**Tethered inspection vehicle with a gripping tool**

Crews who look after storage ponds, tanks, intakes and harbour walls need to see structures under water and pick up small lost items without sending a diver. They need a tethered inspection vehicle (ROV) with a gripper, which two people can lift over a rail. A pilot at the surface steers by picture. While gripping, he must see the object and the gripping point.

The crews already own the surface supply and the tether. Users will bolt on sensors of their own. The electronics must come out for repair without removing the flotation or the gripping tool. The vehicle works in fresh and sea water, and must float up by itself if power fails.

| Need | Target or limit |
|---|---|
| Volume | 50 a year |
| Working depth | 300 m, IP68 |
| Mass, ready to dive | 25 kg at most |
| Length × width × height, without tether, moving parts at their widest | 800 × 460 × 480 mm |
| Supply | 400 V DC, 1,000 W |
| Tether | 11 mm; two power cores, earth, two signal pairs; leaves upward |
| Greatest tether pull | 2 kN from any side |
| Speed, level, still water | 1 m/s |
| Survey view | straight down to straight up |
| Load in the gripper | 1 kg weight in water |
| Objects | 10 to 80 mm across |
| Gripper closing time | 3 s; keeps hold without power |
| Trim, empty gripper | just buoyant, level within 2° |

**Design reasoning**

**What the water and the tether ask**

At 300 m the pressure is 3.0 MPa. At 1 m/s a front of 0.41 × 0.36 m drags with 0.5 × 1,000 × 1.2 × 0.148 = 89 N, plus the tether. The load weighs 9.8 N. The tether may pull 2 kN sideways at the highest point.

**Layout: foam above, metal below**

1. **Frame.** Two HDPE side plates, 12.7 mm thick, carry a deck and two cross members. Aluminium sheet of 4 mm would weigh 6.8 kg/m² in water, which the foam must then lift; the HDPE floats with 0.6 kg/m². The frame's main screws pull on steel barrel nuts, as threads in HDPE would creep under their load. Rows of 5.3 mm holes take users' sensors, though no hull socket is free for them.

2. **Six thrusters.** Two ahead and one across would give 120 N and 60 N. Four level ones at 35° give 4 × 60 × cos 35° = 197 N ahead and 138 N sideways. They can be set by hand from 20° to 45°. Two more, leaning 18°, lift. The 60 N each is an estimate; two always run in reverse, which may give less.

3. **Shared power.** Six motors at 5.5 A want 33 A. Even 20 A at 48 V would draw 960 + 35 + 106 = 1,101 W, as the converter loses 35 W and 300 m of tether with 0.75 mm² cores 106 W. So the controller's limit must drop from the model's 20 A to 18 A for the whole vehicle. It shares this out, which leaves about 168 N ahead while the lift thrusters rest.

**Keeping 3.0 MPa out**

4. **Round housings.** A flat 200 × 100 mm box wall, 8 mm thick, would carry 0.5 × 3.0 × 100²/8² = 234 MPa, right at 6061's yield of 240. The 108 mm hull tube carries 3.0 × 54/4 = 41 MPa at its thinnest sealed section. Each joint between tube and cap has two O-rings.

5. **Thruster shaft.** A frameless motor gives 0.6 N m at 3,500 rpm, or 220 W, directly to a 101 mm propeller. Water pushes the 8 mm shaft in with 3.0 × 50 = 151 N. A 608 bearing takes this and the thrust; at an equivalent 285 N and a rating of 3.3 kN it lasts (3,300/285)³ million turns, about 7,000 h. Two seals run on a hard-chromed track.

6. **Heat.** The converter sits on an aluminium tray whose turned flanks lie 0.25 mm off the wetted hull tube. About 0.0099 m² of this air gap passes 1.06 W/K, so the converter's 32 W at 18 A warm the tray by some 30 K.

**Two views, one at each end**

7. **Cameras.** One fixed camera can't do both jobs: dipped 36°, a 90° lens at the gripper's end has the gripping point 61° off its axis. So that end gets a small work camera, set to 72° for gripping, which brings the point to 16°. The survey camera tilts ±90° at the far end. The level thrusters are mirrored and reversible, so the vehicle travels either way.

8. **Window.** The survey camera turns inside an acrylic tube, 110 × 68 mm, which needs no moving seal. Its bore carries 2 × 3.0 × 55²/(55² − 34²) = 9.7 MPa; acrylic bears 7 to 10 MPa lastingly.

9. **Lamps.** Two lamps dip from 20° to 60°. At 60° the right one has the gripping point 25° off its axis.

**A grip that holds by itself**

10. **Drive.** A ball screw would need only 0.12 N m for 500 N, but runs back without power. An 8 × 1.5 mm plain screw climbs at 3.9°, under its friction angle, and holds. It needs about 500 N × 3.5 mm × tan 13.7° = 0.43 N m; the gear motor gives 0.5.

11. **Jaws.** Three stainless jaws centre round objects. Each tip presses with 500/3 × 15.7/73 = 36 N; at a friction of 0.2, 16 N holds the load. Disc springs on both sides of the screw's collar soften the end stops.

**Tow point and trim**

12. **Post.** Bolted straight to the deck, the post's 58 mm flange would pass half of 262 N m into each side of the HDPE: about 84 MPa against 25. A three-armed aluminium foot spreads the pull to bolts 120 to 134 mm out. The 32 × 25 mm post carries 2,000 × 107/2,019 = 106 MPa above its flange.

13. **Ballast.** The float's pockets are shallower over the gripper, which sits 67 mm to the right. Sea water adds 22.1 l × 25 g = 0.55 kg of lift, which nine steel discs cancel.

**How the pieces are made**

- HDPE sheet: routed; square pockets get cutter radii.
- Float: moulded urethane foam, 350 kg/m³, with 1.5° draft, 0.6° in the round holes.
- Nozzles, 300 a year, and propellers, 150 of each hand: injection moulded in PC-ABS and PA6-GF30. The propeller grips a stainless core.
- Braces, guards, lamp and camera holders: laser-sintered PA12, which allows undercuts without moulds.
- Housings: turned 6061, anodised; all but the lamps carry zinc anodes on bare seats.
- Shafts, screw and jaws: 316. Mounts and clamps: milled acetal.
- Bought: motors, servo, bearings, seals, connectors, converter, cameras, lamp glass, fasteners.

**Cables**

Each outside unit has its own lead and plug. Two looms run under the deck, clear of the propellers. The tether loops down through float and deck; a grip takes its pull to the eye.

**Assembly and service**

1. Build and close thrusters, gripper, lamps and cameras.
2. Fit boards and tray to the hull's connector cap, slide the tube on, fit the other cap, test under vacuum.
3. Fit survey camera, level thrusters, braces and tow post to the deck; then one side plate with its lift thruster, the cross members, the other side plate with its own, ballast and gripper.
4. Tip the hull up between the cross members and bolt its hangers from below.
5. Add lamps, work camera, leads, float and tether; trim.

For repair, unplug the hull, lay the gripper's lead aside, remove both hangers and tip the hull out nose down.

**Check against the brief**

| Target | Verdict |
|---|---|
| 50 a year | Met by the processes above, at one vehicle a week |
| 300 m, IP68 | Missed as drawn by the lamp glass, the rest to be tested. The window has almost no margin, so its acrylic must be proved to bear 9.7 MPa lastingly, or its bore narrowed. The lamp glass carries 1.2 × 3.0 × 8.75²/4² = 17 MPa, but annealed borosilicate is allowed about 7: it must be toughened or 6.5 mm thick. The shaft seals' maker must confirm 3.0 MPa at 1.5 m/s |
| 25 kg | Met as drawn: 18.9 kg nominal, about 22.0 kg with leads, full foam and ballast, 22.7 kg with the discs for sea water. To be weighed with the drop weight, whose 24.4 kg leave 0.6 kg for its magnet and the survey camera's shelter. Two people then bear 12 kg each, by the side plates' slots at the lift thrusters; as the nozzles leave fingers only about 19 mm there, this is to be tried with gloves |
| 800 × 460 × 480 mm | Met as drawn: 711 × 412 × 429 mm, jaws open. To be checked with the survey camera moved, which may take all the length left, and with the added foam |
| 400 V, 1,000 W | Missed at the model's 20 A, with 1,101 W; to be tested at 18 A, where 300 m of tether with 0.75 mm² cores brings the draw to 864 + 32 + 2.45² × 14 = 980 W. This is to be measured on the crews' own tether, as a longer or thinner one needs a lower limit. Only the controller will hold the 18 A; the 3.15 A fuse would pass 1,260 W |
| Tether | Met: seven-pin plug, 11 mm grip, way out through the float's top |
| 2 kN pull | To be tested; estimates are 218 of 240 MPa in the foot and 23 of 25 in the deck. With under a tenth to spare, both first need a full stress calculation |
| 1 m/s | To be tested: about 168 N against 89 N plus tether |
| Survey view | Missed in part: the tilt is ±90°, but straight down the far nozzles, the hull's plugs and the tether hide much of the picture. The survey camera must move out: the 800 − 711 = 89 mm that are free bring its axis past the nozzles and clear the middle of the picture, but the side toward the vehicle stays partly hidden. How much, its trim and its shelter from knocks have to be worked out |
| View of the grip | Met at 72°: the point is 16° off the axis, and behind a flat port a 90° lens sees 32° each way in water |
| 1 kg load | Met for grip with the load centred in the jaws, 36 N a tip against 16 N; the nose dips by an estimated 20° |
| 10 to 80 mm | Met: teeth close to about 7 mm and open to about 98 mm |
| 3 s, holds unpowered | Met: 12 mm at 5 mm/s is 2.4 s; the screw locks |
| Buoyant, level | To be tested: 1 to 2 N of lift and 0.7° estimated. How far the foam shrinks at 300 m must be worked out, as 0.1 to 0.2 l would use up the lift |
| Floats up without power | To be tested with empty jaws; missed with more than 0.1 to 0.2 kg in the jaws, which keep their hold; the crew must then haul it up by the tether. It needs a weight of 1 kg in water on an electromagnet that lets go when power fails, with a pin to hold it on deck. With 1.5 l more foam that makes 22.7 + 1.7 = 24.4 kg plus the magnet. Still open are its feed, as every socket on the hull is taken, and a place that keeps the vehicle level and the hull's way out free |
| Electronics out alone | To be tested; about 2 mm to spare |

Trade-offs I accept:
- Work camera and lamps are set by hand before a dive, and the survey camera never sees the jaws.
Still open before release:
- The gripper clamp's stud hangs 9 mm below the skids and the open lower jaw 37 mm, so the vehicle can't stand level on a hard floor. It needs deeper skids or a stand.
- The greased stainless jaw pivots may gall and need regular care. Their screws must change to a gall-resistant alloy.

The model that follows doesn't yet have the drop weight, the moved survey camera, the 18 A limit or the stronger lamp glass. All hold up its release, as each answers a target that you set.

design.py (build123d, millimetres) builds the pieces and their assembly, and ends with product, the parts list, where each made piece names the folder of its shop programs. Its other words: bodies: what moves as one, the first standing still; joins: how the copies of a body hold; joints: a tree, each at 0 in the pose drawn; stops: copies that meet at the end of a range; loops: pins that close a linkage; couples: gears, screws, belts and cables; order: each copy with the way it comes from, and how far; show: about six seconds of the product at work; yearly: how many are made in a year; spec: the ratings, loads, sizes and flows of such a product; drives: what moves each axis; tools: tool points with their payload; balances: it walks, flies, swims or balances; harnesses: wires and cables with their ends, holds and runs, cut to length. Part 1 of 5:

FILE: design.py
"""Tethered inspection ROV for 300 m: open frame, float, six thrusters, tilting camera, two lamps and a three-jaw grabber."""
from collections import namedtuple
from math import cos, hypot, radians, sin, tan, tau

from build123d import *


# ---------------------------------------------------------------- holes and threads
PITCH = {2: 0.4, 2.5: 0.45, 3: 0.5, 4: 0.7, 5: 0.8, 6: 1, 8: 1.25}
CLEAR = {2: 2.4, 2.5: 2.9, 3: 3.4, 4: 4.5, 5: 5.5, 6: 6.6, 8: 9}
SINK = 2.24  # countersink of ISO 10642, in screw diameters
UP, DOWN, SIDES = (0, 0, 1), (0, 0, -1), (1, -1)
Drilled = namedtuple("Drilled", "at along d depth tap tap_depth pitch sink cbore ream", defaults=(0, 0, 0, 0, None, False))


def tapped(at, along, size, depth, through=False, pitch=None):
    pitch = pitch or PITCH[size]
    return Drilled(at, along, round(size - pitch, 2), depth + (0 if through else 2 * pitch), size, depth, pitch)


def polar(r, angle, z=0):
    return (r * cos(radians(angle)), r * sin(radians(angle)), z)


PORT_D, PORT_PITCH = 10, 1  # M10 x 1 port of every connector, penetrator and plug
PORT_CONE, ELBOW_NECK, ELBOW_NUT_H = (11.1, 10.4, 1.6), (8.4, 2.2), 4  # ISO 6149 port and adjustable stud: the elbow is aimed, then its nut is tightened
GLANDS = {1.5: (2, 1.15), 2: (2.7, 1.55), 2.5: (3.2, 1.95)}  # O-ring cord: groove width and depth under the bore
SPIGOT_PLAY, ACRYLIC_PLAY = 0.06, 0.2
RELIEF_L, LEAD_IN = 7.2, 20  # a tube is wider than its O-rings until they have passed its screw holes
RUN_OUT_W, RUN_OUT_DEPTH = 0.8, 0.2  # groove between a ground round and its shoulder
BOARD_T, WASHER_T = 1.6, 1.6
BUTTON_ANODE = (CLEAR[3], 10, 5)  # on a bare seat of each thruster's tail

# ---------------------------------------------------------------- frame (heights in the side plate count from the skid)
SKID_Z = 12  # the open lower jaw and the clamp's stud hang below the skids
SHEET_T, INNER_X, EDGE_R = 12.7, 187, 2
OUTER_X = INNER_X + SHEET_T
DECK_H, RAIL_H, LUG_H, BALLAST_H, LIFT_SCREW_H = 227, 65, 89, 18, 288
DECK_Z = SKID_Z + DECK_H
DECK_TOP = DECK_Z + SHEET_T
ROW_Y, ROW_PITCH, ROW_D = -250, 20.5, 5.3
ROW = [ROW_Y + ROW_PITCH * k for k in range(26)]
LUG_Y = (-134, 120)
DECK_SCREW_Y = (-212, -118, 57, 228)
LIFT_Y, LIFT_SCREW_SPAN = -38, 142
CLIP_Y, CLIP_H = -319, 230
RAIL_SCREW_Y, EDGE_SCREW_X = ROW[14], (-125, 102)  # spare fixings for accessories, in both rails and the deck's front edge
PLATE_OUTLINE = [(-252, 0, 30), (244, 0, 30), (288, 18, 12), (293, 170, 400), (274, 292, 70), (185, 358, 200),
                 (-268, 358, 130), (-341, 300, 60), (-330, 208, 400), (-279, 18, 12)]
PLATE_WINDOWS = [
    [(-300, 246, 8), (-127, 246, 8), (-138, 325, 18), (-258, 325, 70), (-308, 283, 28)],
    [(-97, 286, 8), (4, 286, 8), (-3, 331, 14), (-114, 331, 8)],
    [(48, 246, 8), (250, 246, 8), (238, 285, 40), (172, 325, 100), (42, 325, 8)],
    [(-265, 81, 10), *[(y + dy, h, r) for y in LUG_Y for dy, h, r in ((-50, 81, 25), (0, 110, 60), (50, 81, 25))], (264, 81, 10), (262, 212, 10),
     (20, 212, 5), (14, 255, 12), (-93, 255, 8), (-93, 212, 5), (-298, 212, 8), (-286, 150, 300)],
    [(-250, 33, 6), (-14, 33, 6), (-14, 50, 6), (-250, 50, 6)],
    [(11, 33, 6), (270, 33, 6), (270, 50, 6), (11, 50, 6)]]
PLATE_HOLES = [Drilled((y, h, SHEET_T), DOWN, ROW_D, SHEET_T) for y, h in (
    *[(y, BALLAST_H) for y in ROW[1:25]], *[(y, RAIL_H) for y in ROW], *[(y, 270) for y in ROW[8:14]], *[(y, 343) for y in ROW[1:16]],
    *[(y, LUG_H) for y in LUG_Y], *[(y, DECK_H + SHEET_T / 2) for y in DECK_SCREW_Y],
    *[(LIFT_Y + s * LIFT_SCREW_SPAN / 2, LIFT_SCREW_H) for s in SIDES])] + [Drilled((CLIP_Y, CLIP_H, SHEET_T), DOWN, CLEAR[4], SHEET_T)]

BARREL_D, BARREL_L, BARREL_IN, END_HOLE_DEPTH = 10, 10, 15, 26  # barrel nuts
BARREL_X = INNER_X - BARREL_IN
MEMBER_W, MEMBER_T, MEMBER_Y = 64, 20, (ROW[6], ROW[18])
MEMBER_Z = SKID_Z + RAIL_H - MEMBER_T / 2
GRAB_X, GRAB_Y, GRAB_Z = 67, -290, SKID_Z + 26


def end_fixings(ys, t):
    """A screw hole in each edge of a plate that spans the frame, and across it a drained pocket whose floor holds the barrel nut in line with the screw."""
    return [h for s in SIDES for y in ys for h in (Drilled((s * BARREL_X, y, t), DOWN, CLEAR[5], t, cbore=(BARREL_D + 0.2, (t + BARREL_L) / 2)),
                                                   Drilled((s * INNER_X, y, t / 2), (-s, 0, 0), ROW_D, END_HOLE_DEPTH))]


MEMBER_HOLES = end_fixings((-ROW_PITCH, ROW_PITCH), MEMBER_T) + [Drilled((x, 0, MEMBER_T), DOWN, CLEAR[6], MEMBER_T) for x in (-GRAB_X, GRAB_X)]

BRACE_D, BRACE_BOSS_D, BRACE_FOOT, BRACE_RUN, BRACE_RISE = 9, 14, 31, 102, 116
BRACE_HEIGHT = DECK_H - LUG_H  # its upper end on the deck
BRACES = [(s, y, toward) for s in SIDES for y, toward in zip(LUG_Y, SIDES)]
BRACE_TOPS = [(s * (INNER_X - BRACE_FOOT - BRACE_RUN), y + toward * BRACE_RUN) for s, y, toward in BRACES]

WEIGHT_D, WEIGHT_L, HOLDER_L, HOLDER_H, BALLAST_OFF = 25, 20, 36, 22, 14
BALLAST = [(s, (ROW[k] + ROW[k + 1]) / 2, out, discs) for s, k, out, discs in ((1, 4, -1, 3), (1, 22, 1, 1), (-1, 4, -1, 3), (-1, 22, 1, 3))]
BALLAST_STUD_L, WING_NUT_ROOM = 165, 14  # its inner end takes two more discs or more, for sea water
HOLDER_HOLES = [*[tapped((x, 0, 0), UP, 5, 15, True) for x in (-ROW_PITCH / 2, ROW_PITCH / 2)], Drilled((HOLDER_L / 2, 0, BALLAST_OFF + 2), (-1, 0, 0), ROW_D, HOLDER_L)]
BALLAST_X = INNER_X - HOLDER_HOLES[2].at[2]

# ---------------------------------------------------------------- thruster (z along the shaft from the nozzle's middle, y toward the mount)
VECTOR, VECTOR_MIN, VECTOR_MAX, LIFT_LEAN = 35, 20, 45, 18
NOZZLE_X, NOZZLE_Y, MOUNT_H = 93, (-253, 230), 59
LIFT_X, LIFT_Z = 115, SKID_Z + 297
NOZZLE_D, THROAT_D, NOZZLE_HALF, PROP_D, PROP_PITCH, STRUT_Z, STRUT_W, LIP_R = 116, 103, 19, 101, 75, -13.5, 4, 1.5
LIP_Z = LIP_R - NOZZLE_HALF
STRUT_NOSE, STRUT_TAIL = 3.8, 7.3  # depth of the spokes along the flow
GUARD_R, GUARD_RING_R, GUARD_T = 54, 32, 3
CAN_D, CAN_BORE, CAN_SEAT, CAN_FRONT, CAN_BACK = 43, 38, 38.5, -32, -108
NOSE_D, NOSE_Z, FLANGE_Z, TAIL_Z, TAIL_FLOOR, CAN_SPIGOT = 36, -10, -20, -126, 11, 8.5
CAN_GROOVES = (2.5, 5.7)  # from each cap's shoulder
TIE_R, EAR_W, EAR_T = 24.5, 8, 6
LIMITER_D, LIMITER_FLANGE = 4.5, (6.2, 0.5)  # carries the tie rod's pull through the nozzle's ear to the front cap's
STACK_FRONT, STACK_BACK, WINDING, ROTOR_D, ROTOR_BORE = -46, -78, 4, 21, 7  # frameless motor
WEB_FRONT, WEB_BACK, DRIVER_Z, DRIVER_D, DRIVER_SCREW_R, PHASE_R, GROMMET_D = -84, -91, -94, 34, 13.2, 13.2, 8  # bearing plate and driver
SHAFT_D, PROP_SEAT_D, HUB_BACK, HUB_FRONT, DRIVE_PIN_D, DRIVE_PIN_Z, SHAFT_END = 8, 5.95, -6, 9, 2.5, -3.5, 16.5
HUB_D, HUB_CORE_D, HUB_GROOVE, DRIVE_PIN_L, PIN_SLOT = 22, 14, (13, 2, 5), 12, (2.7, DRIVE_PIN_Z + 1.8)  # the propeller's metal core
BLADE_SECTIONS, BLADE_Z = ((8, 13, 4.5), (19, 16, 4), (30, 17, 3.3), (41, 17, 2.6), (52, 15, 1.8)), (HUB_BACK + HUB_FRONT) / 2  # radius, chord, thickness
FRONT_BEARING, REAR_BEARING = (8, 12.5, 22, 7), (6, 8.9, 15, 5)  # the 608 takes sea pressure and thrust both ways, the 696 floats; both have C3 play
FRONT_BEARING_Z, BEARING_PRESS, BEARING_SLIP, END_FLOAT, SHAFT_COLLAR = -37.5, 0.004, 0.01, 0.5, (11, 3)  # journals ground to k5
BEARING_SHOULDER = FRONT_BEARING_Z + FRONT_BEARING[3]
BORE_RING, SHAFT_RING, RING_PLAY = (19.5, 23, 1), (7.6, 10.2, 0.8), 0.1  # snap rings behind the 608: bore, outside, thickness
SHAFT_SEAL, INNER_SEAL, BACKING_BORE, BACKING_T = (8, 22, 7), (8, 16, 5), 8.4, 2  # two seals, each backed up to the shaft, with grease between them
CHROME_T = 0.02  # brings the seals' track to its size
TRACK_D = SHAFT_D - 2 * CHROME_T
SEAL_Z = NOSE_Z - SHAFT_SEAL[2]
INNER_SEAL_Z = SEAL_Z - BACKING_T - INNER_SEAL[2]
MOUNT_W, MOUNT_FRONT, MOUNT_BACK, MOUNT_SCREW_Z, MOUNT_SEAT = 20, -20.5, -128, (-27, -121.5), 27
PIVOT_Z, LOCK_Z, PIVOT_BUSH = -42, -100, (6.2, 12, SHEET_T + 0.1)  # vector pivot and its locking bolt
LOCK_SLOT_W, LOCK_SLOT_OVER, LOCK_WINDOW = 6.5, 1.8, (29, 49, LOCK_Z - 14, LOCK_Z + 14, 3.5)  # the bolt's square neck slides in the deck; its nut is turned in the mount's window
ELBOW_H, ELBOW_OUT, ELBOW_SHANK = 10, 17, 11  # right-angle penetrator
CAP_MOUNT_HOLES = [tapped((0, CAN_D / 2, z), (0, -1, 0), 4, 8) for z in MOUNT_SCREW_Z]
FRONT_CAP_HOLES = [CAP_MOUNT_HOLES[0], *[Drilled((s * TIE_R, 0, FLANGE_Z), DOWN, 3.2, EAR_T) for s in SIDES]]
TAIL_ANODE_SEAT = tapped(polar(14.5, 65, TAIL_Z), UP, 3, 6)  # the tube's ends and the caps' shoulders are left bare too, so that the anode guards all three
TAIL_CAP_HOLES = [CAP_MOUNT_HOLES[1], TAIL_ANODE_SEAT, *[tapped((s * TIE_R, 0, CAN_BACK - EAR_T), UP, 3, EAR_T, True) for s in SIDES]]
BEARING_PLATE_HOLES = [*[tapped((s * DRIVER_SCREW_R, 0, DRIVER_Z), UP, 2.5, WEB_FRONT - DRIVER_Z, True) for s in SIDES],
                       Drilled((0, PHASE_R, WEB_BACK), UP, GROMMET_D, WEB_FRONT - WEB_BACK)]
SHAFT_HOLES = [Drilled((PROP_SEAT_D / 2, 0, DRIVE_PIN_Z), (-1, 0, 0), DRIVE_PIN_D, PROP_SEAT_D)]
VECTOR_HOLES = [tapped((0, MOUNT_H, PIVOT_Z), (0, -1, 0), 6, 18), Drilled((0, MOUNT_H, LOCK_Z), (0, -1, 0), 6.2, MOUNT_H - LOCK_WINDOW[1])]
CORNERS = [(s, end) for end in (-1, 1) for s in SIDES]
THRUSTERS = [Plane((s * NOZZLE_X, NOZZLE_Y[end > 0], DECK_Z - MOUNT_H), x_dir=(-end * cos(radians(VECTOR)), -s * sin(radians(VECTOR)), 0),
                   z_dir=(-s * sin(radians(VECTOR)), end * cos(radians(VECTOR)), 0)) for s, end in CORNERS]
THRUSTERS += [Plane((s * LIFT_X, LIFT_Y, LIFT_Z), x_dir=(0, -s, 0), z_dir=(-s * sin(radians(LIFT_LEAN)), 0, cos(radians(LIFT_LEAN)))) for s in SIDES]
THRUSTER_NAMES = ["near right", "near left", "far right", "far left", "lift right", "lift left"]
HANDS = [1, -1, -1, 1, 1, -1]
ELBOW_TURNS = [160, 20, 20, 160, 205, -25]
BLADE_TURN, BLADE_ROOT_R = 12, 1
BRACKET_T, WEDGE_SCREW_H = 4, (272, 252)  # lift bracket
WEDGE_X = INNER_X - BRACKET_T
WEDGE_HOLES = [tapped(tuple(THRUSTERS[4].to_local_coords(Vector(WEDGE_X, LIFT_Y, SKID_Z + h))), (0, -cos(radians(LIFT_LEAN)), sin(radians(LIFT_LEAN))), 4, 14) for h in WEDGE_SCREW_H]
LIFT_BRACKET_HOLES = [*[Drilled((s * LIFT_SCREW_SPAN / 2, 0, BRACKET_T), DOWN, CLEAR[5], BRACKET_T) for s in SIDES],
                      *[Drilled((0, h - LIFT_SCREW_H, BRACKET_T), DOWN, CLEAR[4], BRACKET_T, sink=4 * SINK) for h in WEDGE_SCREW_H]]
LIFT_BRACKETS = [Plane((s * WEDGE_X, LIFT_Y, SKID_Z + LIFT_SCREW_H), x_dir=(0, s, 0), z_dir=(s, 0, 0)) for s in SIDES]


def wedge_height(z):
    """How far the lift bracket's face lies from the leaning thruster's axis."""
    return (WEDGE_X - LIFT_X + z * sin(radians(LIFT_LEAN))) / cos(radians(LIFT_LEAN))


SADDLE_HOLES, LIFT_SADDLE_HOLES = ([Drilled((0, top, z), (0, -1, 0), CLEAR[4], top - CAN_D / 2 + 1, cbore=(8, top - MOUNT_SEAT)) for z in MOUNT_SCREW_Z]
                                   for top in (MOUNT_H, wedge_height(MOUNT_FRONT)))

# ---------------------------------------------------------------- hull (z out of the connector cap's face, y up)
HULL_D, HULL_BORE, HULL_TUBE_L, HULL_FLANGE, HULL_Y, HULL_Z = 108, 100, 205, 14, 165, SKID_Z + 131
HULL_SPIGOT, HULL_POCKET_D, HULL_GROOVES, HULL_SCREW_IN, HULL_MOUTH, HULL_ROOM = 22, 82, (12.5, 17.5), 5, 102, 99
PRY_R, PRY_W, PRY_ANGLES = 51.3, 2.5, (45, 225)  # notches to lever the caps out
PORT_FLOOR, BLANK_FLOOR, RING_R = 12, 8, 34
HULL_L = HULL_TUBE_L + 2 * HULL_FLANGE
HULL = Plane((0, HULL_Y, HULL_Z), x_dir=(-1, 0, 0), z_dir=(0, 1, 0))
HULL_NOSE = Plane((0, HULL_Y - HULL_L, HULL_Z), x_dir=(1, 0, 0), z_dir=(0, -1, 0))
HULL_SCREW_ANGLES = (0, 90, 180)
SOCKETS = {"lift left": 15, "far left": 45, "left lamp": 75, "tilt camera": 105, "far right": 135, "lift right": 165,
           "near right": 195, "right lamp": 225, "work camera": 255, "grabber": 315, "near left": 345}
TETHER_ANGLE, SENSOR_AT, VENT_AT, SENSOR_HOLE_D = 285, (10, 0, 0), (-10, 0, 0), 6
SOCKET_SHANK, PLUG_END, CONNECTOR_BOARD_D, CONNECTOR_POST_H, HEADER_R = 13, 38, 80, 12, 23
CONNECTOR_HOLES, POWER_PADS, POWER_HOLE_D = [polar(36, a)[:2] for a in (90, 210, 300)], [(2, -10), (10, -10)], 4.5
# The tray is the converter's heat sink: its turned flanks lie 0.25 off the tube all along, and its end is dowelled and screwed to the cap; 35 W warm it by 33 K
TRAY_D, TRAY_T, TRAY_L, TRAY_DROP, TRAY_SKIRT, TRAY_BAY = HULL_ROOM - 0.5, 6, 158, 16, 14, 24
TRAY_NOSE, DOWEL_D, DOWEL_L, DOWEL_AT = 4, 3, 12, (42.5, 2.5)  # the lead-in of its free end, and the two dowels that centre it
TRAY_UPPER, TRAY_LOWER, TAB_T, TAB_W, TAB_H, TAB_HOLE = 41, 38, 5, 7, 25, (44.5, 20)  # half widths of its two channels, and its lugs
TRAY = Plane((0, HULL_Y - HULL_FLANGE - HULL_SPIGOT, HULL_Z - TRAY_DROP), x_dir=(0, -1, 0), z_dir=UP)
SPACER_H, EARTH_AT, LUG_T = 5, (31, -4), 0.8
CONTROL_AT, CONTROL_SIZE, FILTER_AT, FILTER_SIZE, CONVERTER_AT, CONVERTER_SIZE = (94, 0), (120, 80), (78, -20), (76, 32), (101, 15), (111, 36, 9.4)
COMPASS_TONGUE = (30, 20)  # holds the compass 130 from the 48 V leads
CONTROL_HOLES = [(a * (CONTROL_SIZE[0] / 2 - 4), b * (CONTROL_SIZE[1] / 2 - 4)) for a in SIDES for b in SIDES]
FILTER_HOLES = [(a * (FILTER_SIZE[0] / 2 - 4), b * (FILTER_SIZE[1] / 2 - 4)) for a in SIDES for b in SIDES]
CONVERTER_HOLES = [(a * 40, b * 13) for a in SIDES for b in SIDES]
TERMINALS = [(-48, s * 7, CONVERTER_SIZE[2]) for s in SIDES]
# A leak probe reaches down to the tube's floor at each end (x across and y up from the hull's axis); 4 ml of water wet their pads
PROBE_R, PROBE_PADS, PROBE_LEAD_X = HULL_ROOM / 2 - 0.5, [(s * 1.6, -47) for s in SIDES], 1.3
CAP_PROBE_W, CAP_PROBE_HALF, CAP_PROBE_LEAD_Y, TRAY_PROBE_LEAD_Y = 9, 28, -42.5, -30
CAP_PROBE_HOLES = [polar(PROBE_R - CAP_PROBE_W / 2, 270 + s * 22)[:2] for s in SIDES]
TRAY_PROBE_HOLES = [(s * 7, TRAY_T / 2 - TRAY_DROP) for s in SIDES]
TRAY_DOWEL_HOLES = [Drilled((0, s * DOWEL_AT[0], DOWEL_AT[1]), (1, 0, 0), DOWEL_D + 0.03, DOWEL_L / 2 + 1, ream=True) for s in SIDES]
TRAY_HOLES = [*[tapped((TRAY_L, x, TRAY_DROP + y), (-1, 0, 0), 3, 12) for x, y in TRAY_PROBE_HOLES], *TRAY_DOWEL_HOLES,
              *[tapped((x0 + x, y0 + y, TRAY_T), DOWN, 3, TRAY_T, True) for (x0, y0), holes in ((CONTROL_AT, CONTROL_HOLES), (FILTER_AT, FILTER_HOLES)) for x, y in holes],
              *[Drilled((CONVERTER_AT[0] + x, CONVERTER_AT[1] + y, TRAY_T), DOWN, CLEAR[3], TRAY_T) for x, y in CONVERTER_HOLES],
              Drilled((*EARTH_AT, TRAY_T), DOWN, CLEAR[4], TRAY_T), *[Drilled((0, s * TAB_HOLE[0], TAB_HOLE[1]), (1, 0, 0), CLEAR[3], TAB_T) for s in SIDES]]
HULL_LUGS = [tapped((s * 12, 47.5, 0), DOWN, 4, 8.5) for s in SIDES]  # for the hangers
HULL_CAP_HOLES = [*[tapped(polar((HULL_MOUTH - SPIGOT_PLAY) / 2, a, -HULL_FLANGE - HULL_SCREW_IN), polar(-1, a), 3, 6.2) for a in HULL_SCREW_ANGLES], *HULL_LUGS]
ANODE_SEAT = tapped((HULL_D / 2, 0, -HULL_FLANGE / 2), (-1, 0, 0), 5, 9)._replace(cbore=(10.5, 0.5))  # left bare
HULL_PORTS = [tapped(at, DOWN, PORT_D, PORT_FLOOR, True, PORT_PITCH) for at in (*[polar(RING_R, a) for a in sorted((*SOCKETS.values(), TETHER_ANGLE))], SENSOR_AT, VENT_AT)]
TRAY_SEATS = [tapped((s * TAB_HOLE[0], TAB_HOLE[1] - TRAY_DROP, -HULL_FLANGE - HULL_SPIGOT), UP, 3, 8) for s in SIDES]
DOWEL_SEATS = [Drilled((s * DOWEL_AT[0], DOWEL_AT[1] - TRAY_DROP, -HULL_FLANGE - HULL_SPIGOT), UP, DOWEL_D - 0.02, DOWEL_L / 2 + 1, ream=True) for s in SIDES]
PROBE_SEATS = [tapped((-x, y, -HULL_FLANGE - HULL_SPIGOT), UP, 3, 7) for x, y in CAP_PROBE_HOLES]
CONNECTOR_SEATS = [tapped((-x, y, -PORT_FLOOR), UP, 3, 5.5) for x, y in CONNECTOR_HOLES]
HULL_TUBE_HOLES = [Drilled(polar(HULL_D / 2, a, z), polar(-1, a), CLEAR[3], 5, sink=3 * SINK + 0.2) for z in (HULL_TUBE_L - HULL_SCREW_IN, HULL_SCREW_IN) for a in HULL_SCREW_ANGLES]
# Both hangers unbolt from below. The unplugged hull then tips nose down between the cross members and comes out, with frame, float and grabber in place
HANGER_W, HANGER_T, HANGER_NOTCH, HANGER_SCREW_X, HANGER_LIP, HANGER_FOOT = 44, 12, (19, 22), 15.5, 5, 43
HANGER_Z, HANGER_EAR_L, HANGER_EAR_T, HANGER_NUT = 20, 26, 6, (8, 12, 13, 1)  # the bolts stand clear of the sockets; barrel and flange of their nuts in the deck
HULL_TIP_AT, HULL_TIP_AXIS, HULL_TIP = (0, 80, SKID_Z + 90), (1, 0, -0.15), 45
HANGER_TOP = DECK_Z - HULL_Z
HANGER_Y = (HULL_Y + HANGER_Z, HULL_Y - HULL_L - HANGER_Z)
HANGER_OUTLINE = [(HANGER_W / 2, HANGER_FOOT, 5), (HANGER_W / 2, HANGER_TOP, 1), (HANGER_NOTCH[0] / 2, HANGER_TOP, 1), (HANGER_NOTCH[0] / 2, HANGER_TOP - HANGER_NOTCH[1], 5.5)]
HANGER_HOLES = [*[Drilled((s * HANGER_SCREW_X, HANGER_TOP, HANGER_Z), (0, -1, 0), CLEAR[5], HANGER_EAR_T) for s in SIDES],
                *[Drilled((*h.at[:2], HANGER_LIP), DOWN, CLEAR[4], HANGER_LIP) for h in HULL_LUGS]]

# ---------------------------------------------------------------- tilting camera at the far end (z along its axis, x the line of sight)
# It is the survey camera and faces away from the grabber, whose end has the work camera and both lamps; the thrusters drive the vehicle alike either way
EYE_Y, EYE_H, WINDOW_D, WINDOW_BORE, WINDOW_HALF = 230, 50, 110, 68, 50  # the window is thick-walled cast acrylic, for lasting use at the rated depth
EYE_BEVEL = 8  # on the window's ends, where it clears the deck, and on the caps' rims
EYE_CAP_D = WINDOW_D - 2 * EYE_BEVEL
EYE_FLANGE, EYE_SPIGOT, EYE_POCKET_D, EYE_GROOVES = 10, 12, 59, (3.4, 7.9)
EYE = Plane((0, EYE_Y, DECK_TOP + EYE_H), x_dir=(0, 1, 0), z_dir=(1, 0, 0))
EYE_ENDS = [Plane((s * (WINDOW_HALF + EYE_FLANGE), EYE_Y, DECK_TOP + EYE_H), x_dir=(0, 1, 0), z_dir=(s, 0, 0)) for s in SIDES]
CHEEK_SCREW_R, CHASSIS_SCREW_R, CHEEK_FOOT, CHEEK_TOP = 35, 19, 20, 43  # the cheeks' wet screw holes end in the solid rim
CHEEK_X = WINDOW_HALF + EYE_FLANGE + SHEET_T / 2
EYE_CAP_HOLES = [h for s in SIDES for h in (tapped((0, s * CHEEK_SCREW_R, 0), DOWN, 4, 6.5), tapped((0, s * CHASSIS_SCREW_R, -EYE_FLANGE), UP, 3, 6))]
EYE_ANODE_SEAT = tapped(polar(33.5, 165), DOWN, 3, 6)
CHEEK_HOLES = [h for s in SIDES for h in (Drilled((0, s * CHEEK_SCREW_R, SHEET_T / 2), DOWN, CLEAR[4], SHEET_T), tapped((s * CHEEK_FOOT, -EYE_H, 0), (0, 1, 0), 5, 14))]
SERVO_Z, SERVO_EAR_T, SERVO_CASE, SERVO_MID, SERVO_HOLES_X, SPLINE_D, SPLINE_TOP = -28, 2.5, (22.8, 12.2), -5.3, (-19.2, 8.6), 4.8, 13.8
CRADLE_ARMS, CRADLE_BACK, JOURNAL_D, SPINE_X, SPINE_HOLE_Z = (-16.7, 15), -7, 10, -27, 32
SPLINE_SEAT = Drilled((0, 0, CRADLE_ARMS[0]), UP, CLEAR[2], 4, cbore=(SPLINE_D - 0.1, SERVO_Z + SPLINE_TOP - CRADLE_ARMS[0]))
MODULE_W, MODULE_SCREW_Y = 19, 6
LIGHT_X, LIGHT_OUTLINE, LIGHT_HOLES, LIGHT_PADS_Y, MODULE_LENS_D = 6, (-22, 22, -12, 14), [(s * 13, 0) for s in SIDES], 11, 14  # the light that tilts with the camera
EYE_PINS_Z = WINDOW_HALF + EYE_FLANGE - ELBOW_SHANK

# ---------------------------------------------------------------- lamps (z out of the lens) and work camera
LAMP_D, LAMP_L, LAMP_X, LAMP_Y, LAMP_Z, LAMP_DIP, BEZEL_L, LENS_D = 28, 52, 166, -308, SKID_Z + 233, 28, 16, 21
BEZEL_THREAD, GLASS_D, GLASS_T, GLASS_Z, LED_Z, LED_BOARD_D, LAMP_BORE, LAMP_FLOOR = 25, 23.4, 4, -5.8, -11.2, 17, PORT_D - PORT_PITCH, 13
LED_BOARD_T = 0.8  # the board lies on a solid seat, in thermal adhesive
LAMPS = [Plane((s * LAMP_X, LAMP_Y, LAMP_Z), x_dir=(1, 0, 0), z_dir=(0, -cos(radians(LAMP_DIP)), -sin(radians(LAMP_DIP)))) for s in SIDES]
LAMP_ELBOWS = [p.location * Location((0, 0, -LAMP_L), (0, 0, a)) * Rot(180, 0, 0) for p, a in zip(LAMPS, (150, 30))]
SLEEVE_END, BEZEL_GAP = 26, 0.5  # the bezel seats on the glass, short of the body
COLLAR_W, COLLAR_WALL, PINCH_HEAD, PINCH_TAIL, LAMP_COLLAR_Z, LAMP_COLLAR_W, CLIP_OUT, CLIP_IN = 12, 3.5, 4.5, 9, -40, 24, 4, 5
LAMP_DIPS, LAMP_PIVOT_Z, LAMP_PAD_D, LAMP_ARM_T, TRUNNION_D, LAMP_PEG = (20, 60), -46, 22, 3.2, 9, (8.5, 3)  # each lamp's clamped pivot and stop peg; the full dip lights the jaws
LAMP_PAD_X, TRUNNION_L = INNER_X - LAMP_X - LAMP_ARM_T, LAMP_ARM_T - 0.4
SPY_D, SPY_L, SPY_DIP, SPY_COLLAR_Z, SPY_FOOT_T, SPY_SCREW_X = 21, 78, 36, -66, 16, (-10, 10)
SPY_DIPS, SPY_GRIP_DIP, SPY_PAD_D, SPY_PAD_X, SPY_ARM_T, SPY_PEG = (26, 76), 72, 22, -23, 10, (7.5, 3)  # its clamped pivot, and the radius and size of its stop peg
SPY = Plane((50, -408, SKID_Z + 211), x_dir=(1, 0, 0), z_dir=(0, -cos(radians(SPY_DIP)), -sin(radians(SPY_DIP))))

# ---------------------------------------------------------------- grabber (z toward the jaws from the tube's front end, x down)
GRAB = Plane((GRAB_X, GRAB_Y, GRAB_Z), x_dir=DOWN, z_dir=(0, -1, 0))
ARM_D, ARM_BORE, ARM_SEAT, ARM_L, ARM_SEAT_L = 32, 27, 27.5, 287, 18
ARM_GROOVES, ARM_SCREW_IN, ARM_TAIL, ARM_MOUTH = (10.5, 13.7), 5, 9, 28.6
RING_ANODE = (19.5, 30, 5)
JAW_ANGLES, VALLEYS = (0, 120, 240), (60, 180, 300)
HEAD_D, HEAD_Z, HEAD_BASE, HEAD_FRONT, LUG_W, LUG_R, SLOT_W, SLOT_Z, HEAD_SCREW_R, LUG_VALLEY, HEAD_BORE = 36, 10, 20, 53, 14, 25.5, 6.3, 30, 14, 6.5, 10
JAW_T, JAW_Z, JAW_R, JAW_PIVOT_D, HEEL, FORK_W, FORK_DEPTH = 6, 40, 21, 4.1, 15.7, 2.2, -10.3
PIVOT_HEAD, PIVOT_SHOULDER, PIVOT_NECK, PIVOT_THREAD = (7, 3), (4, 12), (2.2, 1.5), (3, 7)  # each jaw turns on a greased shoulder screw 4 x 12, M3: diameter, length
JAW_OUTLINE = [(-5, 4.4, 4.5), (-3.2, -18.9, 3), (3, -18.9, 3), (13, -6.5, 3), (22, -10.2, 2), (27, -3, 2), (35, -5, 2), (40, 2.2, 2),
               (48, 0.4, 2), (53, 7, 2), (61, 5.8, 2), (66, 11.4, 2), (74, 9.9, 1.5), (73, 17, 3)]
LINK_L, LINK_W, LINK_T, LINK_PIN, STROKE = 12, 5.8, 2, 2.5, 12
LINK_R, LINK_Z = JAW_R - HEEL, JAW_Z - LINK_L
ROD_D, SPIDER_D, SPIDER_BACK, SPIDER_FRONT, SPIDER_SLOT, SPIDER_VALLEY = 8, 18, 20, 31, 24.5, 4.5
CUP_D, CUP_W, CUP_GROOVE, BUSH_Z, BUSH_FLANGE = 14, 4, 5, 7, (22, 2)  # rod seal and guide bush
NUT_D, NUT_FRONT, NUT_BACK, ROD_END, KEY_Z, KEY_D, KEY_SLOT, LEAD = 14, -22, -55, -32, -27, 3, 3.6, 1.5
ROD_TRACK_D = ROD_D - 0.02  # 8 f8 for the U-cup, ground and polished to Ra 0.2
TENON_D, TENON_PLAY, ROD_BEVEL = 7, 0.1, 3  # the rod's cross-drilled end passes clear of the U-cup's lips
THRUST_D, THRUST_W, SCREW_COLLAR, SCREW_TIP = 16, 5, 3, -40
# The screw's thrust bearings float between two packs of disc springs, each 12.5 free and 11.4 fitted, 770 N/mm together. At an end stop or on a hard load
# they give 1.1 while the rotor runs down: the gearbox sees 0.72 N m at most, and 0.31 N m frees the nut again
DISC, DISC_H, DISCS, DISC_SEAT = (8.2, 16, 0.9), 1.14, 10, (8.4, 16, WASHER_T)
PACK_L = WASHER_T + DISCS * DISC_H
THRUST_Z = NUT_BACK - STROKE / 2
COLLAR_Z, THREAD_END = THRUST_Z - PACK_L - THRUST_W, THRUST_Z - 4
ADAPTOR_Z = COLLAR_Z - SCREW_COLLAR - THRUST_W - PACK_L
CARTRIDGE_D, MOTOR_D, MOTOR_Z, MOTOR_L, MOTOR_SCREW_R = 26.6, 22, ADAPTOR_Z - 20, 62, 8
GRUB_Z, D_BORE_Z = MOTOR_Z + 8, (MOTOR_Z + 3, MOTOR_Z + 12.5)
MOTOR_SHAFT_D, MOTOR_FLAT, D_BORE_PLAY, D_BORE_CORNER = 4, 1.5, 0.04, (0.9, 0.62)  # the motor's flat drives a D-bore in the coupling
COUPLING_D, COUPLING_Z, TONGUE_T, TONGUE_L, TONGUE_PLAY, SCREW_FLOAT = 9, ADAPTOR_Z - 0.5, 3, 6, 0.08, 1.5  # the screw's tongue slides in the coupling's slot
TONGUE_Z = COUPLING_Z + SCREW_FLOAT
ARM_HOLES = [Drilled(polar(ARM_D / 2, a, z), polar(-1, a), CLEAR[2.5], 3, sink=2.5 * SINK) for z in (-ARM_SCREW_IN, ARM_SCREW_IN - ARM_L) for a in JAW_ANGLES]
HEAD_HOLES = [*[Drilled(polar(HEAD_SCREW_R, a, HEAD_Z), UP, CLEAR[3], HEAD_BASE - HEAD_Z) for a in VALLEYS],
              *[Drilled(tuple(Vector(polar(JAW_R, a, JAW_Z)) + polar(LUG_W / 2, a - 90)), polar(1, a + 90), JAW_PIVOT_D, LUG_W) for a in JAW_ANGLES]]
NOSE_HOLES = [*[tapped(polar(HEAD_SCREW_R, a, HEAD_Z), DOWN, 3, 7) for a in VALLEYS],
              *[tapped(polar((ARM_MOUTH - SPIGOT_PLAY) / 2, a, -ARM_SCREW_IN), polar(-1, a), 2.5, 5.1) for a in JAW_ANGLES],
              *[Drilled(polar(CARTRIDGE_D / 2, a, GRUB_Z), polar(-1, a), CLEAR[2.5], 3, sink=2.5 * SINK + 0.3) for a in (45, 225)]]
RING_ANODE_HOLES = [tapped(polar(12.5, a, -ARM_TAIL), UP, 2.5, 6) for a in (0, 180)]
ARM_TAIL_HOLES = [*[tapped(polar((ARM_MOUTH - SPIGOT_PLAY) / 2, a, ARM_SCREW_IN), polar(-1, a), 2.5, 5.1) for a in JAW_ANGLES], *RING_ANODE_HOLES]
ADAPTOR_HOLES = [*[Drilled(polar(MOTOR_SCREW_R, a, ADAPTOR_Z), DOWN, CLEAR[2], ADAPTOR_Z - MOTOR_Z, cbore=(4.2, 11)) for a in (135, 315)],
                 *[tapped(polar((MOTOR_D - SPIGOT_PLAY) / 2, a, GRUB_Z), polar(-1, a), 2.5, 6.2, True) for a in (45, 225)],
                 Drilled(polar(MOTOR_D / 2, 90, GRUB_Z), (0, -1, 0), 3, 7)]
COUPLING_HOLES = [tapped((0, COUPLING_D / 2, GRUB_Z), (0, -1, 0), 2.5, 3.1, True)]
NUT_HOLES = [Drilled((NUT_D / 2, 0, KEY_Z), (-1, 0, 0), KEY_D, NUT_D)]
ROD_HOLES = [Drilled((ROD_D / 2, 0, KEY_Z), (-1, 0, 0), KEY_D, ROD_D),
             *[Drilled(tuple(Vector(polar(LINK_R, a, LINK_Z)) + polar(JAW_T / 2, a - 90)), polar(1, a + 90), LINK_PIN, JAW_T) for a in JAW_ANGLES]]
JAW_HOLES = [Drilled((0, 0, JAW_T / 2), DOWN, JAW_PIVOT_D, JAW_T), Drilled((0, -HEEL, JAW_T / 2), DOWN, LINK_PIN, JAW_T)]
LINK_HOLES = [Drilled((x, 0, LINK_T / 2), DOWN, LINK_PIN + 0.1, LINK_T) for x in (0, -LINK_L)]
JAWS = [Plane(GRAB.location * Plane(polar(JAW_R, a, JAW_Z), x_dir=UP, z_dir=polar(1, a + 90)).location) for a in JAW_ANGLES]
CLAMP_W, CLAMP_L, CLAMP_TOP, CLAMP_BOTTOM, CLAMP_GAP, CLAMP_SCREW_X, CLAMP_SEAT = 51, 25, 20, -19, 1, 20.5, 24
CLAMP = Plane((GRAB_X, MEMBER_Y[0], GRAB_Z))
NECK_TOP, CLAMP_KEY = MEMBER_Z - GRAB_Z, 8  # the saddle's top lies in a pocket of the cross member and can't swivel
CLAMP_FLANGE_W, CLAMP_FLANGE_Z = 70, NECK_TOP - 2
MEMBER_POCKETS = [(s * GRAB_X - CLAMP_FLANGE_W / 2 - 6, s * GRAB_X + CLAMP_FLANGE_W / 2 + 6, -CLAMP_L / 2 - 0.15, CLAMP_L / 2 + 0.15) for s in SIDES]
CLAMP_HOLES = [*[tapped((s * CLAMP_SCREW_X, 0, CLAMP_GAP / 2), UP, 5, 15) for s in SIDES],
               Drilled((0, 0, ARM_D / 2 - 2), UP, CLEAR[6], NECK_TOP + CLAMP_KEY - ARM_D / 2 + 2, cbore=(11, CLAMP_SEAT - ARM_D / 2 + 2))]
CLAMP_CAP_HOLES = [Drilled((s * CLAMP_SCREW_X, 0, CLAMP_BOTTOM), UP, CLEAR[5], -CLAMP_BOTTOM) for s in SIDES]

# ---------------------------------------------------------------- deck, float and tether
DECK_FRONT, DECK_BACK, DECK_NOSE_X, DECK_STEP_Y, NOTCH_X, NOTCH_HALF = -305, 272, 143, -228, 80, 62
DECK_WINDOWS = [(56, 98, -280, -150), (58, 102, 50, 168), (92, 154, 208, 256)]  # x and y from, to
LOOM_X, LOOM_Z, TIE_Y, TIE_SPAN = 34, DECK_Z - 9, (-275, -125, -78, 10, 88, 135, 180), 18
FLOAT_BOLTS, FLOAT_SEAT = [(s * 120, y) for s in SIDES for y in (-135, 75)], DECK_Z + 100
FLOAT_SPACER = (7, 12)  # bore and outside of the tubes that carry the clamping past the foam
SLEEVE_D, SLEEVE_BORE = 16.5, 11.2

SLEEVE_PATH = Spline((0, 0, 0), (86, 0, 11), (196, 0, 20), (320, 0, 23), tangents=((1, 0, 0), (1, 0, 0)))
TETHER_TIE_Y = 118
TIES = [(0, TETHER_TIE_Y), *[(s * LOOM_X, y) for s in SIDES for y in TIE_Y]]
TETHER_Y, TETHER_D, GRIP_X, GRIP_Z = 41, 11, (68, 104), SKID_Z + 420
# The eye's post stands free of the foam on a three-armed foot, which spreads the grip's 2 kN over the deck, from whichever side it pulls
POST_D, POST_BORE, POST_ROOF, POST_FLANGE_D, POST_FLANGE_T, POST_SCREW_R, FOAM_GAP = 32, 25, 8, 58, 10, 23, 4
POST_FOOT_T, POST_PAD, POST_BOLTS = 10, (8.4, 21, 4), [(126, 45), (-126, 45), (0, -120)]
POST_FOOT_OUTLINE = [(10, -131, 9), (28, -21, 25), (140, 39, 9), (133, 58, 9), (10, 31, 30)]
POST_FOOT_Z = DECK_TOP + POST_PAD[2]
POST_Z = POST_FOOT_Z + POST_FOOT_T
FLANGE_HOLES = [Drilled(polar(POST_SCREW_R, a, POST_FLANGE_T), DOWN, CLEAR[6], POST_FLANGE_T) for a in range(0, 360, 60)]
POST_ANODE_SEAT = tapped((0, -100, POST_FOOT_T), DOWN, 5, POST_FOOT_T, True)  # left bare
POST_FOOT_HOLES = [*[tapped((*h.at[:2], POST_FOOT_T), DOWN, 6, POST_FOOT_T, True) for h in FLANGE_HOLES], POST_ANODE_SEAT,
                   *[Drilled((x, y, POST_FOOT_T), DOWN, CLEAR[8], POST_FOOT_T) for x, y in (*POST_BOLTS, (0, 0))]]  # the middle hole drains the post
PIVOTS = [p.from_local_coords((0, MOUNT_H, PIVOT_Z)) for p in THRUSTERS[:4]]
DECK_HOLES = end_fixings(DECK_SCREW_Y, SHEET_T) + [Drilled((x, y, SHEET_T), DOWN, d, SHEET_T) for d, places in (
    (PIVOT_BUSH[1] + 0.2, [(p.X, p.Y) for p in PIVOTS]), (CLEAR[6], FLOAT_BOLTS), (8.2, POST_BOLTS),
    (HANGER_NUT[0], [(s * HANGER_SCREW_X, y) for s in SIDES for y in HANGER_Y]),
    (CLEAR[5], [*BRACE_TOPS, *[(s * CHEEK_X, EYE_Y + t * CHEEK_FOOT) for s in SIDES for t in SIDES],
                *[(x + t * TIE_SPAN / 2, y) for x, y in TIES for t in SIDES]])) for x, y in places]
EDGE_HOLES = [Drilled((x, DECK_FRONT, SHEET_T / 2), (0, 1, 0), 2.3, 15) for x in EDGE_SCREW_X]
DECK_HOLES += EDGE_HOLES + [tapped((x, DECK_FRONT, SHEET_T / 2), (0, 1, 0), 5, 16) for x in SPY_SCREW_X]
FLOAT_FRONT, FLOAT_BACK, FLOAT_H, FLOAT_WAIST = -325, 272, 114, 41
LAND_X, SHOULDER_R, VALLEY = (52, 128), 15, 6
WING_X, WING_Y, WING_H = 181, (-205, 200), 82
WELL_X, WELL_HALF, BAY_X, BAY_Y = 48, 64, 96, 182
POCKET_LOW, POCKET_HIGH, POCKET_BACK, FLOAT_VENT_Y = 58, 66, 153, -100  # flooded pockets that trim the lift
FLOAT_POCKETS = [(POCKET_LOW, [(126, -284, 8), (126, -192, 6), (166, -192, 10), (166, -153, 10), (102, -153, 10), (102, -118, 10)]),
                 (POCKET_HIGH, [(96, -272, 15), (96, -124, 10), (60, -108, 20), (33, -68, 20), (33, 48, 10), (96, 48, 10), (96, POCKET_BACK - 6, 15)]),
                 (POCKET_LOW, [(102, 42, 10), (102, 93, 10), (166, 93, 10), (166, POCKET_BACK, 10)]),
                 (POST_Z - DECK_TOP + 6, [(70, -30, 5), (146, 8, 5), (146, 61, 8)])]  # the last is the room of the post's foot
GRABBER_FOAM, GRABBER_FOAM_Z = (24, 190, -310, 200, 8), 44  # fills the pockets' right side down to this height, to carry the grabber level
FLOAT_DRAFT, PIN_DRAFT, FOAM_DENSITY = 1.5, 0.6, 0.35
EYE_NUT_Z, EYE_RING_H, EYE_RING, POST_WASHER_T = DECK_TOP + FLOAT_H - VALLEY - 4, 27, (16.5, 4.5), 2
POST_H, RING_Z = EYE_NUT_Z - POST_Z, EYE_NUT_Z + EYE_RING_H
POST_VENT = Drilled((0, -POST_D / 2, POST_H - POST_ROOF - 2), (0, 1, 0), 3, 5)
GRIP_LEG = Vector(GRIP_X[0] + 7, TETHER_Y - 4, GRIP_Z - 7 - RING_Z)  # from the middle of the eye, which swivels into the pull
FOOT = (Align.CENTER, Align.CENTER, Align.MIN)

# ---------------------------------------------------------------- solder holes and pin-outs
FEED_Y, PHASE_PITCH, LED_LEAD_X, HEADER_PEG_X = -13, 2.6, 1.3, 33.4
SOCKET_NETS = {**dict.fromkeys(THRUSTER_NAMES, ["+48V", "GND", "BUS_A", "BUS_B"]), "right lamp": ["LAMP_R+", "LAMP_R-"], "left lamp": ["LAMP_L+", "LAMP_L-"],
               "tilt camera": ["+5V", "GND", "VIDEO_TILT", "SERVO", "LAMP_C+", "LAMP_C-"], "work camera": ["+12V", "GND", "VIDEO_WORK"], "grabber": ["GRAB_A", "GRAB_B"]}
LINK_NETS = "+48V_AUX GND LAMP_R+ LAMP_R- LAMP_L+ LAMP_L- GRAB_A GRAB_B +12V +5V +3V3 SERVO SDA SCL BUS_A BUS_B VIDEO_TILT GND VIDEO_WORK GND LAMP_C+ LAMP_C-".split()
TETHER_PAIRS = ["DATA+", "DATA-", "VIDEO+", "VIDEO-"]
SENSOR_NETS, PROBE_NETS = ["+3V3", "GND", "SDA", "SCL"], ["LEAK", "GND"]
FUSED_NETS = {name: f"FEED_{k + 1}" for k, name in enumerate(THRUSTER_NAMES)} | {"work camera": "FEED_WORK", "tilt camera": "FEED_TILT"}


# ================================================================ sketches and features
def half_section(points):
    """Half section of a round piece from (diameter, z) or (diameter, z, chamfer)."""
    corners, out = [Vector(p[0] / 2, p[1]) for p in points], []
    for k, (p, v) in enumerate(zip(points, corners)):
        out += [v + (corners[(k + step) % len(points)] - v).normalized() * p[2] for step in (-1, 1)] if len(p) > 2 else [v]
    with BuildSketch(Plane.XZ) as sketch:
        with BuildLine():
            Polyline(*out, close=True)
        make_face()
    return sketch.sketch


def outline(points, plane=Plane.XY):
    """A closed outline from (x, y, corner radius)."""
    with BuildSketch(plane) as sketch:
        with BuildLine():
            Polyline(*[p[:2] for p in points], close=True)
        make_face()
        for x, y, r in points:
            if r:
                fillet(sketch.vertices().sort_by_distance((x, y, 0))[0], r)
    return sketch.sketch


def oblong(x0, x1, y0, y1, r=0):
    return [(x0, y0, r), (x1, y0, r), (x1, y1, r), (x0, y1, r)]


def both_sides(points):
    return points + [(-x, y, r) for x, y, r in reversed(points)]


def valley(angle, width, reach, r):
    """The gap at that angle between two arms of a three-armed star."""
    root = Vector(polar(width / 2 / sin(radians(60)), angle))
    return [(root.X, root.Y, r), *[((p := root + polar(reach * k, angle + a)).X, p.Y, 0) for a, k in ((-60, 1), (0, 2), (60, 1))]]


def spigot(bore, cord, shoulder, way, length, grooves, play=SPIGOT_PLAY, wide=None):
    """A cap's spigot from its shoulder to its tip, with the O-ring grooves; wide is the tube's relieved mouth, which its root fills."""
    (width, depth), d = GLANDS[cord], bore - play
    root = [(wide - play, 0), (wide - play, RELIEF_L - 0.2), (d, RELIEF_L + 0.6)] if wide else [(d, 0)]
    steps = [p for g in grooves for p in ((d, g - width / 2), (bore - 2 * depth, g - width / 2), (bore - 2 * depth, g + width / 2), (d, g + width / 2))]
    return [*[(a, shoulder + way * z) for a, z in root + steps], (d, shoulder + way * length, 0.5)]


def mouth(bore, z, way, flare=1):
    """The lead-in of a seal bore, from the end face inward."""
    return [(bore + flare, z), (bore, z + way * flare / 2 / tan(radians(LEAD_IN)))]


def relieved_mouth(wide, bore, z, way):
    """A seal bore whose lead-in lies behind the screw holes."""
    return [(wide, z, 0.3), *mouth(bore, z + way * RELIEF_L, way, wide - bore)]


def run_out(d, shoulder):
    """The end of a ground round below its shoulder."""
    return [(d, shoulder - RUN_OUT_W), (d - 2 * RUN_OUT_DEPTH, shoulder - RUN_OUT_W), (d - 2 * RUN_OUT_DEPTH, shoulder)]


def port_mouth(z, way):
    """The O-ring housing of an ISO 6149 port, from the thread out to the face at z."""
    wide, narrow, depth = PORT_CONE
    return [(PORT_D, z + way * (depth + 0.2)), (narrow, z + way * depth), (wide, z)]


def seat(hole, lift=0):
    """Where a screw stands on a hole: z out of it."""
    return Plane(Vector(hole.at) - Vector(hole.along) * lift, z_dir=-Vector(hole.along)).location


def rod(d, start, end, mode=Mode.ADD):
    span = Vector(end) - Vector(start)
    with Locations(Plane(start, z_dir=span)):
        Cylinder(d / 2, span.length, align=FOOT, mode=mode)


def block(x0, x1, y0, y1, z0, z1, r=0, plane=Plane.XY, mode=Mode.ADD):
    extrude(outline(oblong(x0, x1, y0, y1, r), plane.offset(z0)), z1 - z0, dir=plane.z_dir, mode=mode)


def drill(holes):
    for h in holes:
        with Locations(Plane(h.at, z_dir=h.along)):
            for d, depth in ((h.d, h.depth), (h.tap, h.tap_depth), h.cbore or (0, 0)):
                if d:
                    Cylinder(d / 2, depth, align=FOOT, mode=Mode.SUBTRACT)
            if h.sink:
                Cone(h.sink / 2, h.d / 4, h.sink / 2 - h.d / 4, align=FOOT, mode=Mode.SUBTRACT)


# ================================================================ frame
def make_side_plate():
    with BuildPart() as plate:
        extrude(outline(PLATE_OUTLINE), SHEET_T, dir=UP)
        for window in PLATE_WINDOWS:
            extrude(outline(window), SHEET_T, dir=UP, mode=Mode.SUBTRACT)
        fillet(plate.faces().filter_by(Plane.XY).edges(), EDGE_R)
        drill(PLATE_HOLES)
    return plate.part


def lock_place(k, angle):
    """Where the locking bolt of level thruster k stands at that vector angle."""
    (s, end), reach = CORNERS[k], PIVOT_Z - LOCK_Z
    return (PIVOTS[k].X + s * reach * sin(radians(angle)), PIVOTS[k].Y - end * reach * cos(radians(angle)))


def make_deck():
    near, far = LIFT_Y - NOTCH_HALF, LIFT_Y + NOTCH_HALF
    with BuildPart() as deck:
        extrude(outline(both_sides([(DECK_NOSE_X, DECK_FRONT, 12), (DECK_NOSE_X, DECK_STEP_Y, 8), (INNER_X, DECK_STEP_Y, 2), (INNER_X, near, 2), (NOTCH_X, near, 45),
                                    (NOTCH_X, far, 45), (INNER_X, far, 2), (INNER_X, DECK_BACK, 12), (WINDOW_HALF, DECK_BACK, 5), (WINDOW_HALF, EYE_Y - 30, 12)])), SHEET_T, dir=UP)
        for s in SIDES:
            for x0, x1, y0, y1 in DECK_WINDOWS:
                block(s * x0, s * x1, y0, y1, 0, SHEET_T, 12, mode=Mode.SUBTRACT)
        block(-10, 10, TETHER_Y - 12, TETHER_Y + 50, 0, SHEET_T, 9, mode=Mode.SUBTRACT)  # the tether's way
        with BuildSketch():  # the slots' ends are the least and the greatest vector angle
            for k in range(4):
                SlotArc(Edge.make_three_point_arc(*[lock_place(k, a) for a in (VECTOR_MIN - LOCK_SLOT_OVER, VECTOR, VECTOR_MAX + LOCK_SLOT_OVER)]), LOCK_SLOT_W)
        extrude(amount=SHEET_T, dir=UP, mode=Mode.SUBTRACT)
        drill(DECK_HOLES)
    return deck.part


def make_cross_member():
    with BuildPart() as member:
        block(-INNER_X, INNER_X, -MEMBER_W / 2, MEMBER_W / 2, 0, MEMBER_T, 2)
        for pocket in MEMBER_POCKETS:
            block(*pocket, 0, CLAMP_KEY, 5, mode=Mode.SUBTRACT)
        drill(MEMBER_HOLES)
    return member.part


def make_right_brace():
    knee, top = Vector(-BRACE_FOOT, 0, 0), Vector(-BRACE_FOOT - BRACE_RUN, BRACE_RUN, BRACE_HEIGHT)
    neck = Vector(top.X, top.Y, BRACE_RISE)
    with BuildPart() as brace:
        rod(11, (0, 0, 0), (-10, 0, 0))
        rod(BRACE_BOSS_D, (-9, 0, 0), knee + (-6, 0, 0))
        rod(BRACE_BOSS_D, neck - (0, 0, 6), top)
        fillet(brace.edges().filter_by(GeomType.CIRCLE).filter_by(lambda e: e.radius > 6 and e.center().Z < BRACE_HEIGHT - 1), 1.2)
        rod(BRACE_D, knee, neck)
        drill([Drilled(at, along, d, depth) for at, along in (((0, 0, 0), (-1, 0, 0)), (top, DOWN)) for d, depth in ((6, 10), (5.4, 15))])  # for heat-set inserts
    return brace.part


def make_left_brace():
    with BuildPart() as brace:
        add(make_right_brace().mirror(Plane.XZ))
    return brace.part


def make_ballast_holder():
    with BuildPart() as holder:
        extrude(outline([(-HOLDER_H / 2, 0, 1), (HOLDER_H / 2, 0, 1), (HOLDER_H / 2, 27, 10), (-HOLDER_H / 2, 27, 10)], Plane.YZ), HOLDER_L / 2, both=True)
        drill(HOLDER_HOLES)
    return holder.part


def make_ballast_weight():
    with BuildPart() as weight:
        revolve(half_section([(CLEAR[5], 0), (WEIGHT_D, 0, 0.8), (WEIGHT_D, WEIGHT_L, 0.8), (CLEAR[5], WEIGHT_L)]), Axis.Z)
    return weight.part


def float_section(x, inset):
    """The float's side profile at x, drawn in by inset from that of the two lands."""
    front, back, top, waist = FLOAT_FRONT + inset, FLOAT_BACK - inset, FLOAT_H - inset, FLOAT_WAIST
    brow, crown, knee = FLOAT_FRONT + 110, FLOAT_BACK - 140, waist + 0.55 * (top - waist)
    with BuildSketch(Plane.YZ.offset(x)) as sketch:
        with BuildLine():
            Bezier((front + 29, 0), (front + 19, 8), (front, 20), (front, waist))
            Bezier((front, waist), (front, knee), (brow - 65, top), (brow, top))
            Line((brow, top), (crown, top))
            Bezier((crown, top), (crown + 75, top), (back, knee), (back, waist))
            Bezier((back, waist), (back, 25), (back - 3, 10), (back - 8, 0))
            Line((back - 8, 0), (front + 29, 0))
        make_face()
    return sketch.sketch


def make_float_wings():
    with BuildPart() as wings:
        extrude(outline([(LAND_X[1] - 15, 0, 0), (WING_X - 1, 0, 0), (WING_X, FLOAT_WAIST, 0), (WING_X - 1, WING_H, 14), (LAND_X[1] + 8, FLOAT_H - 3, 14), (LAND_X[1] - 15, FLOAT_H - 3, 0)],
                        Plane.XZ.offset(-WING_Y[0])), WING_Y[1] - WING_Y[0], dir=(0, 1, 0))
        fillet(wings.faces().filter_by(Plane.XZ).edges().filter_by(lambda e: e.center().Z > 1 and e.center().X > LAND_X[1] - 14), 9)
        mirror(about=Plane.YZ)
    return wings.part
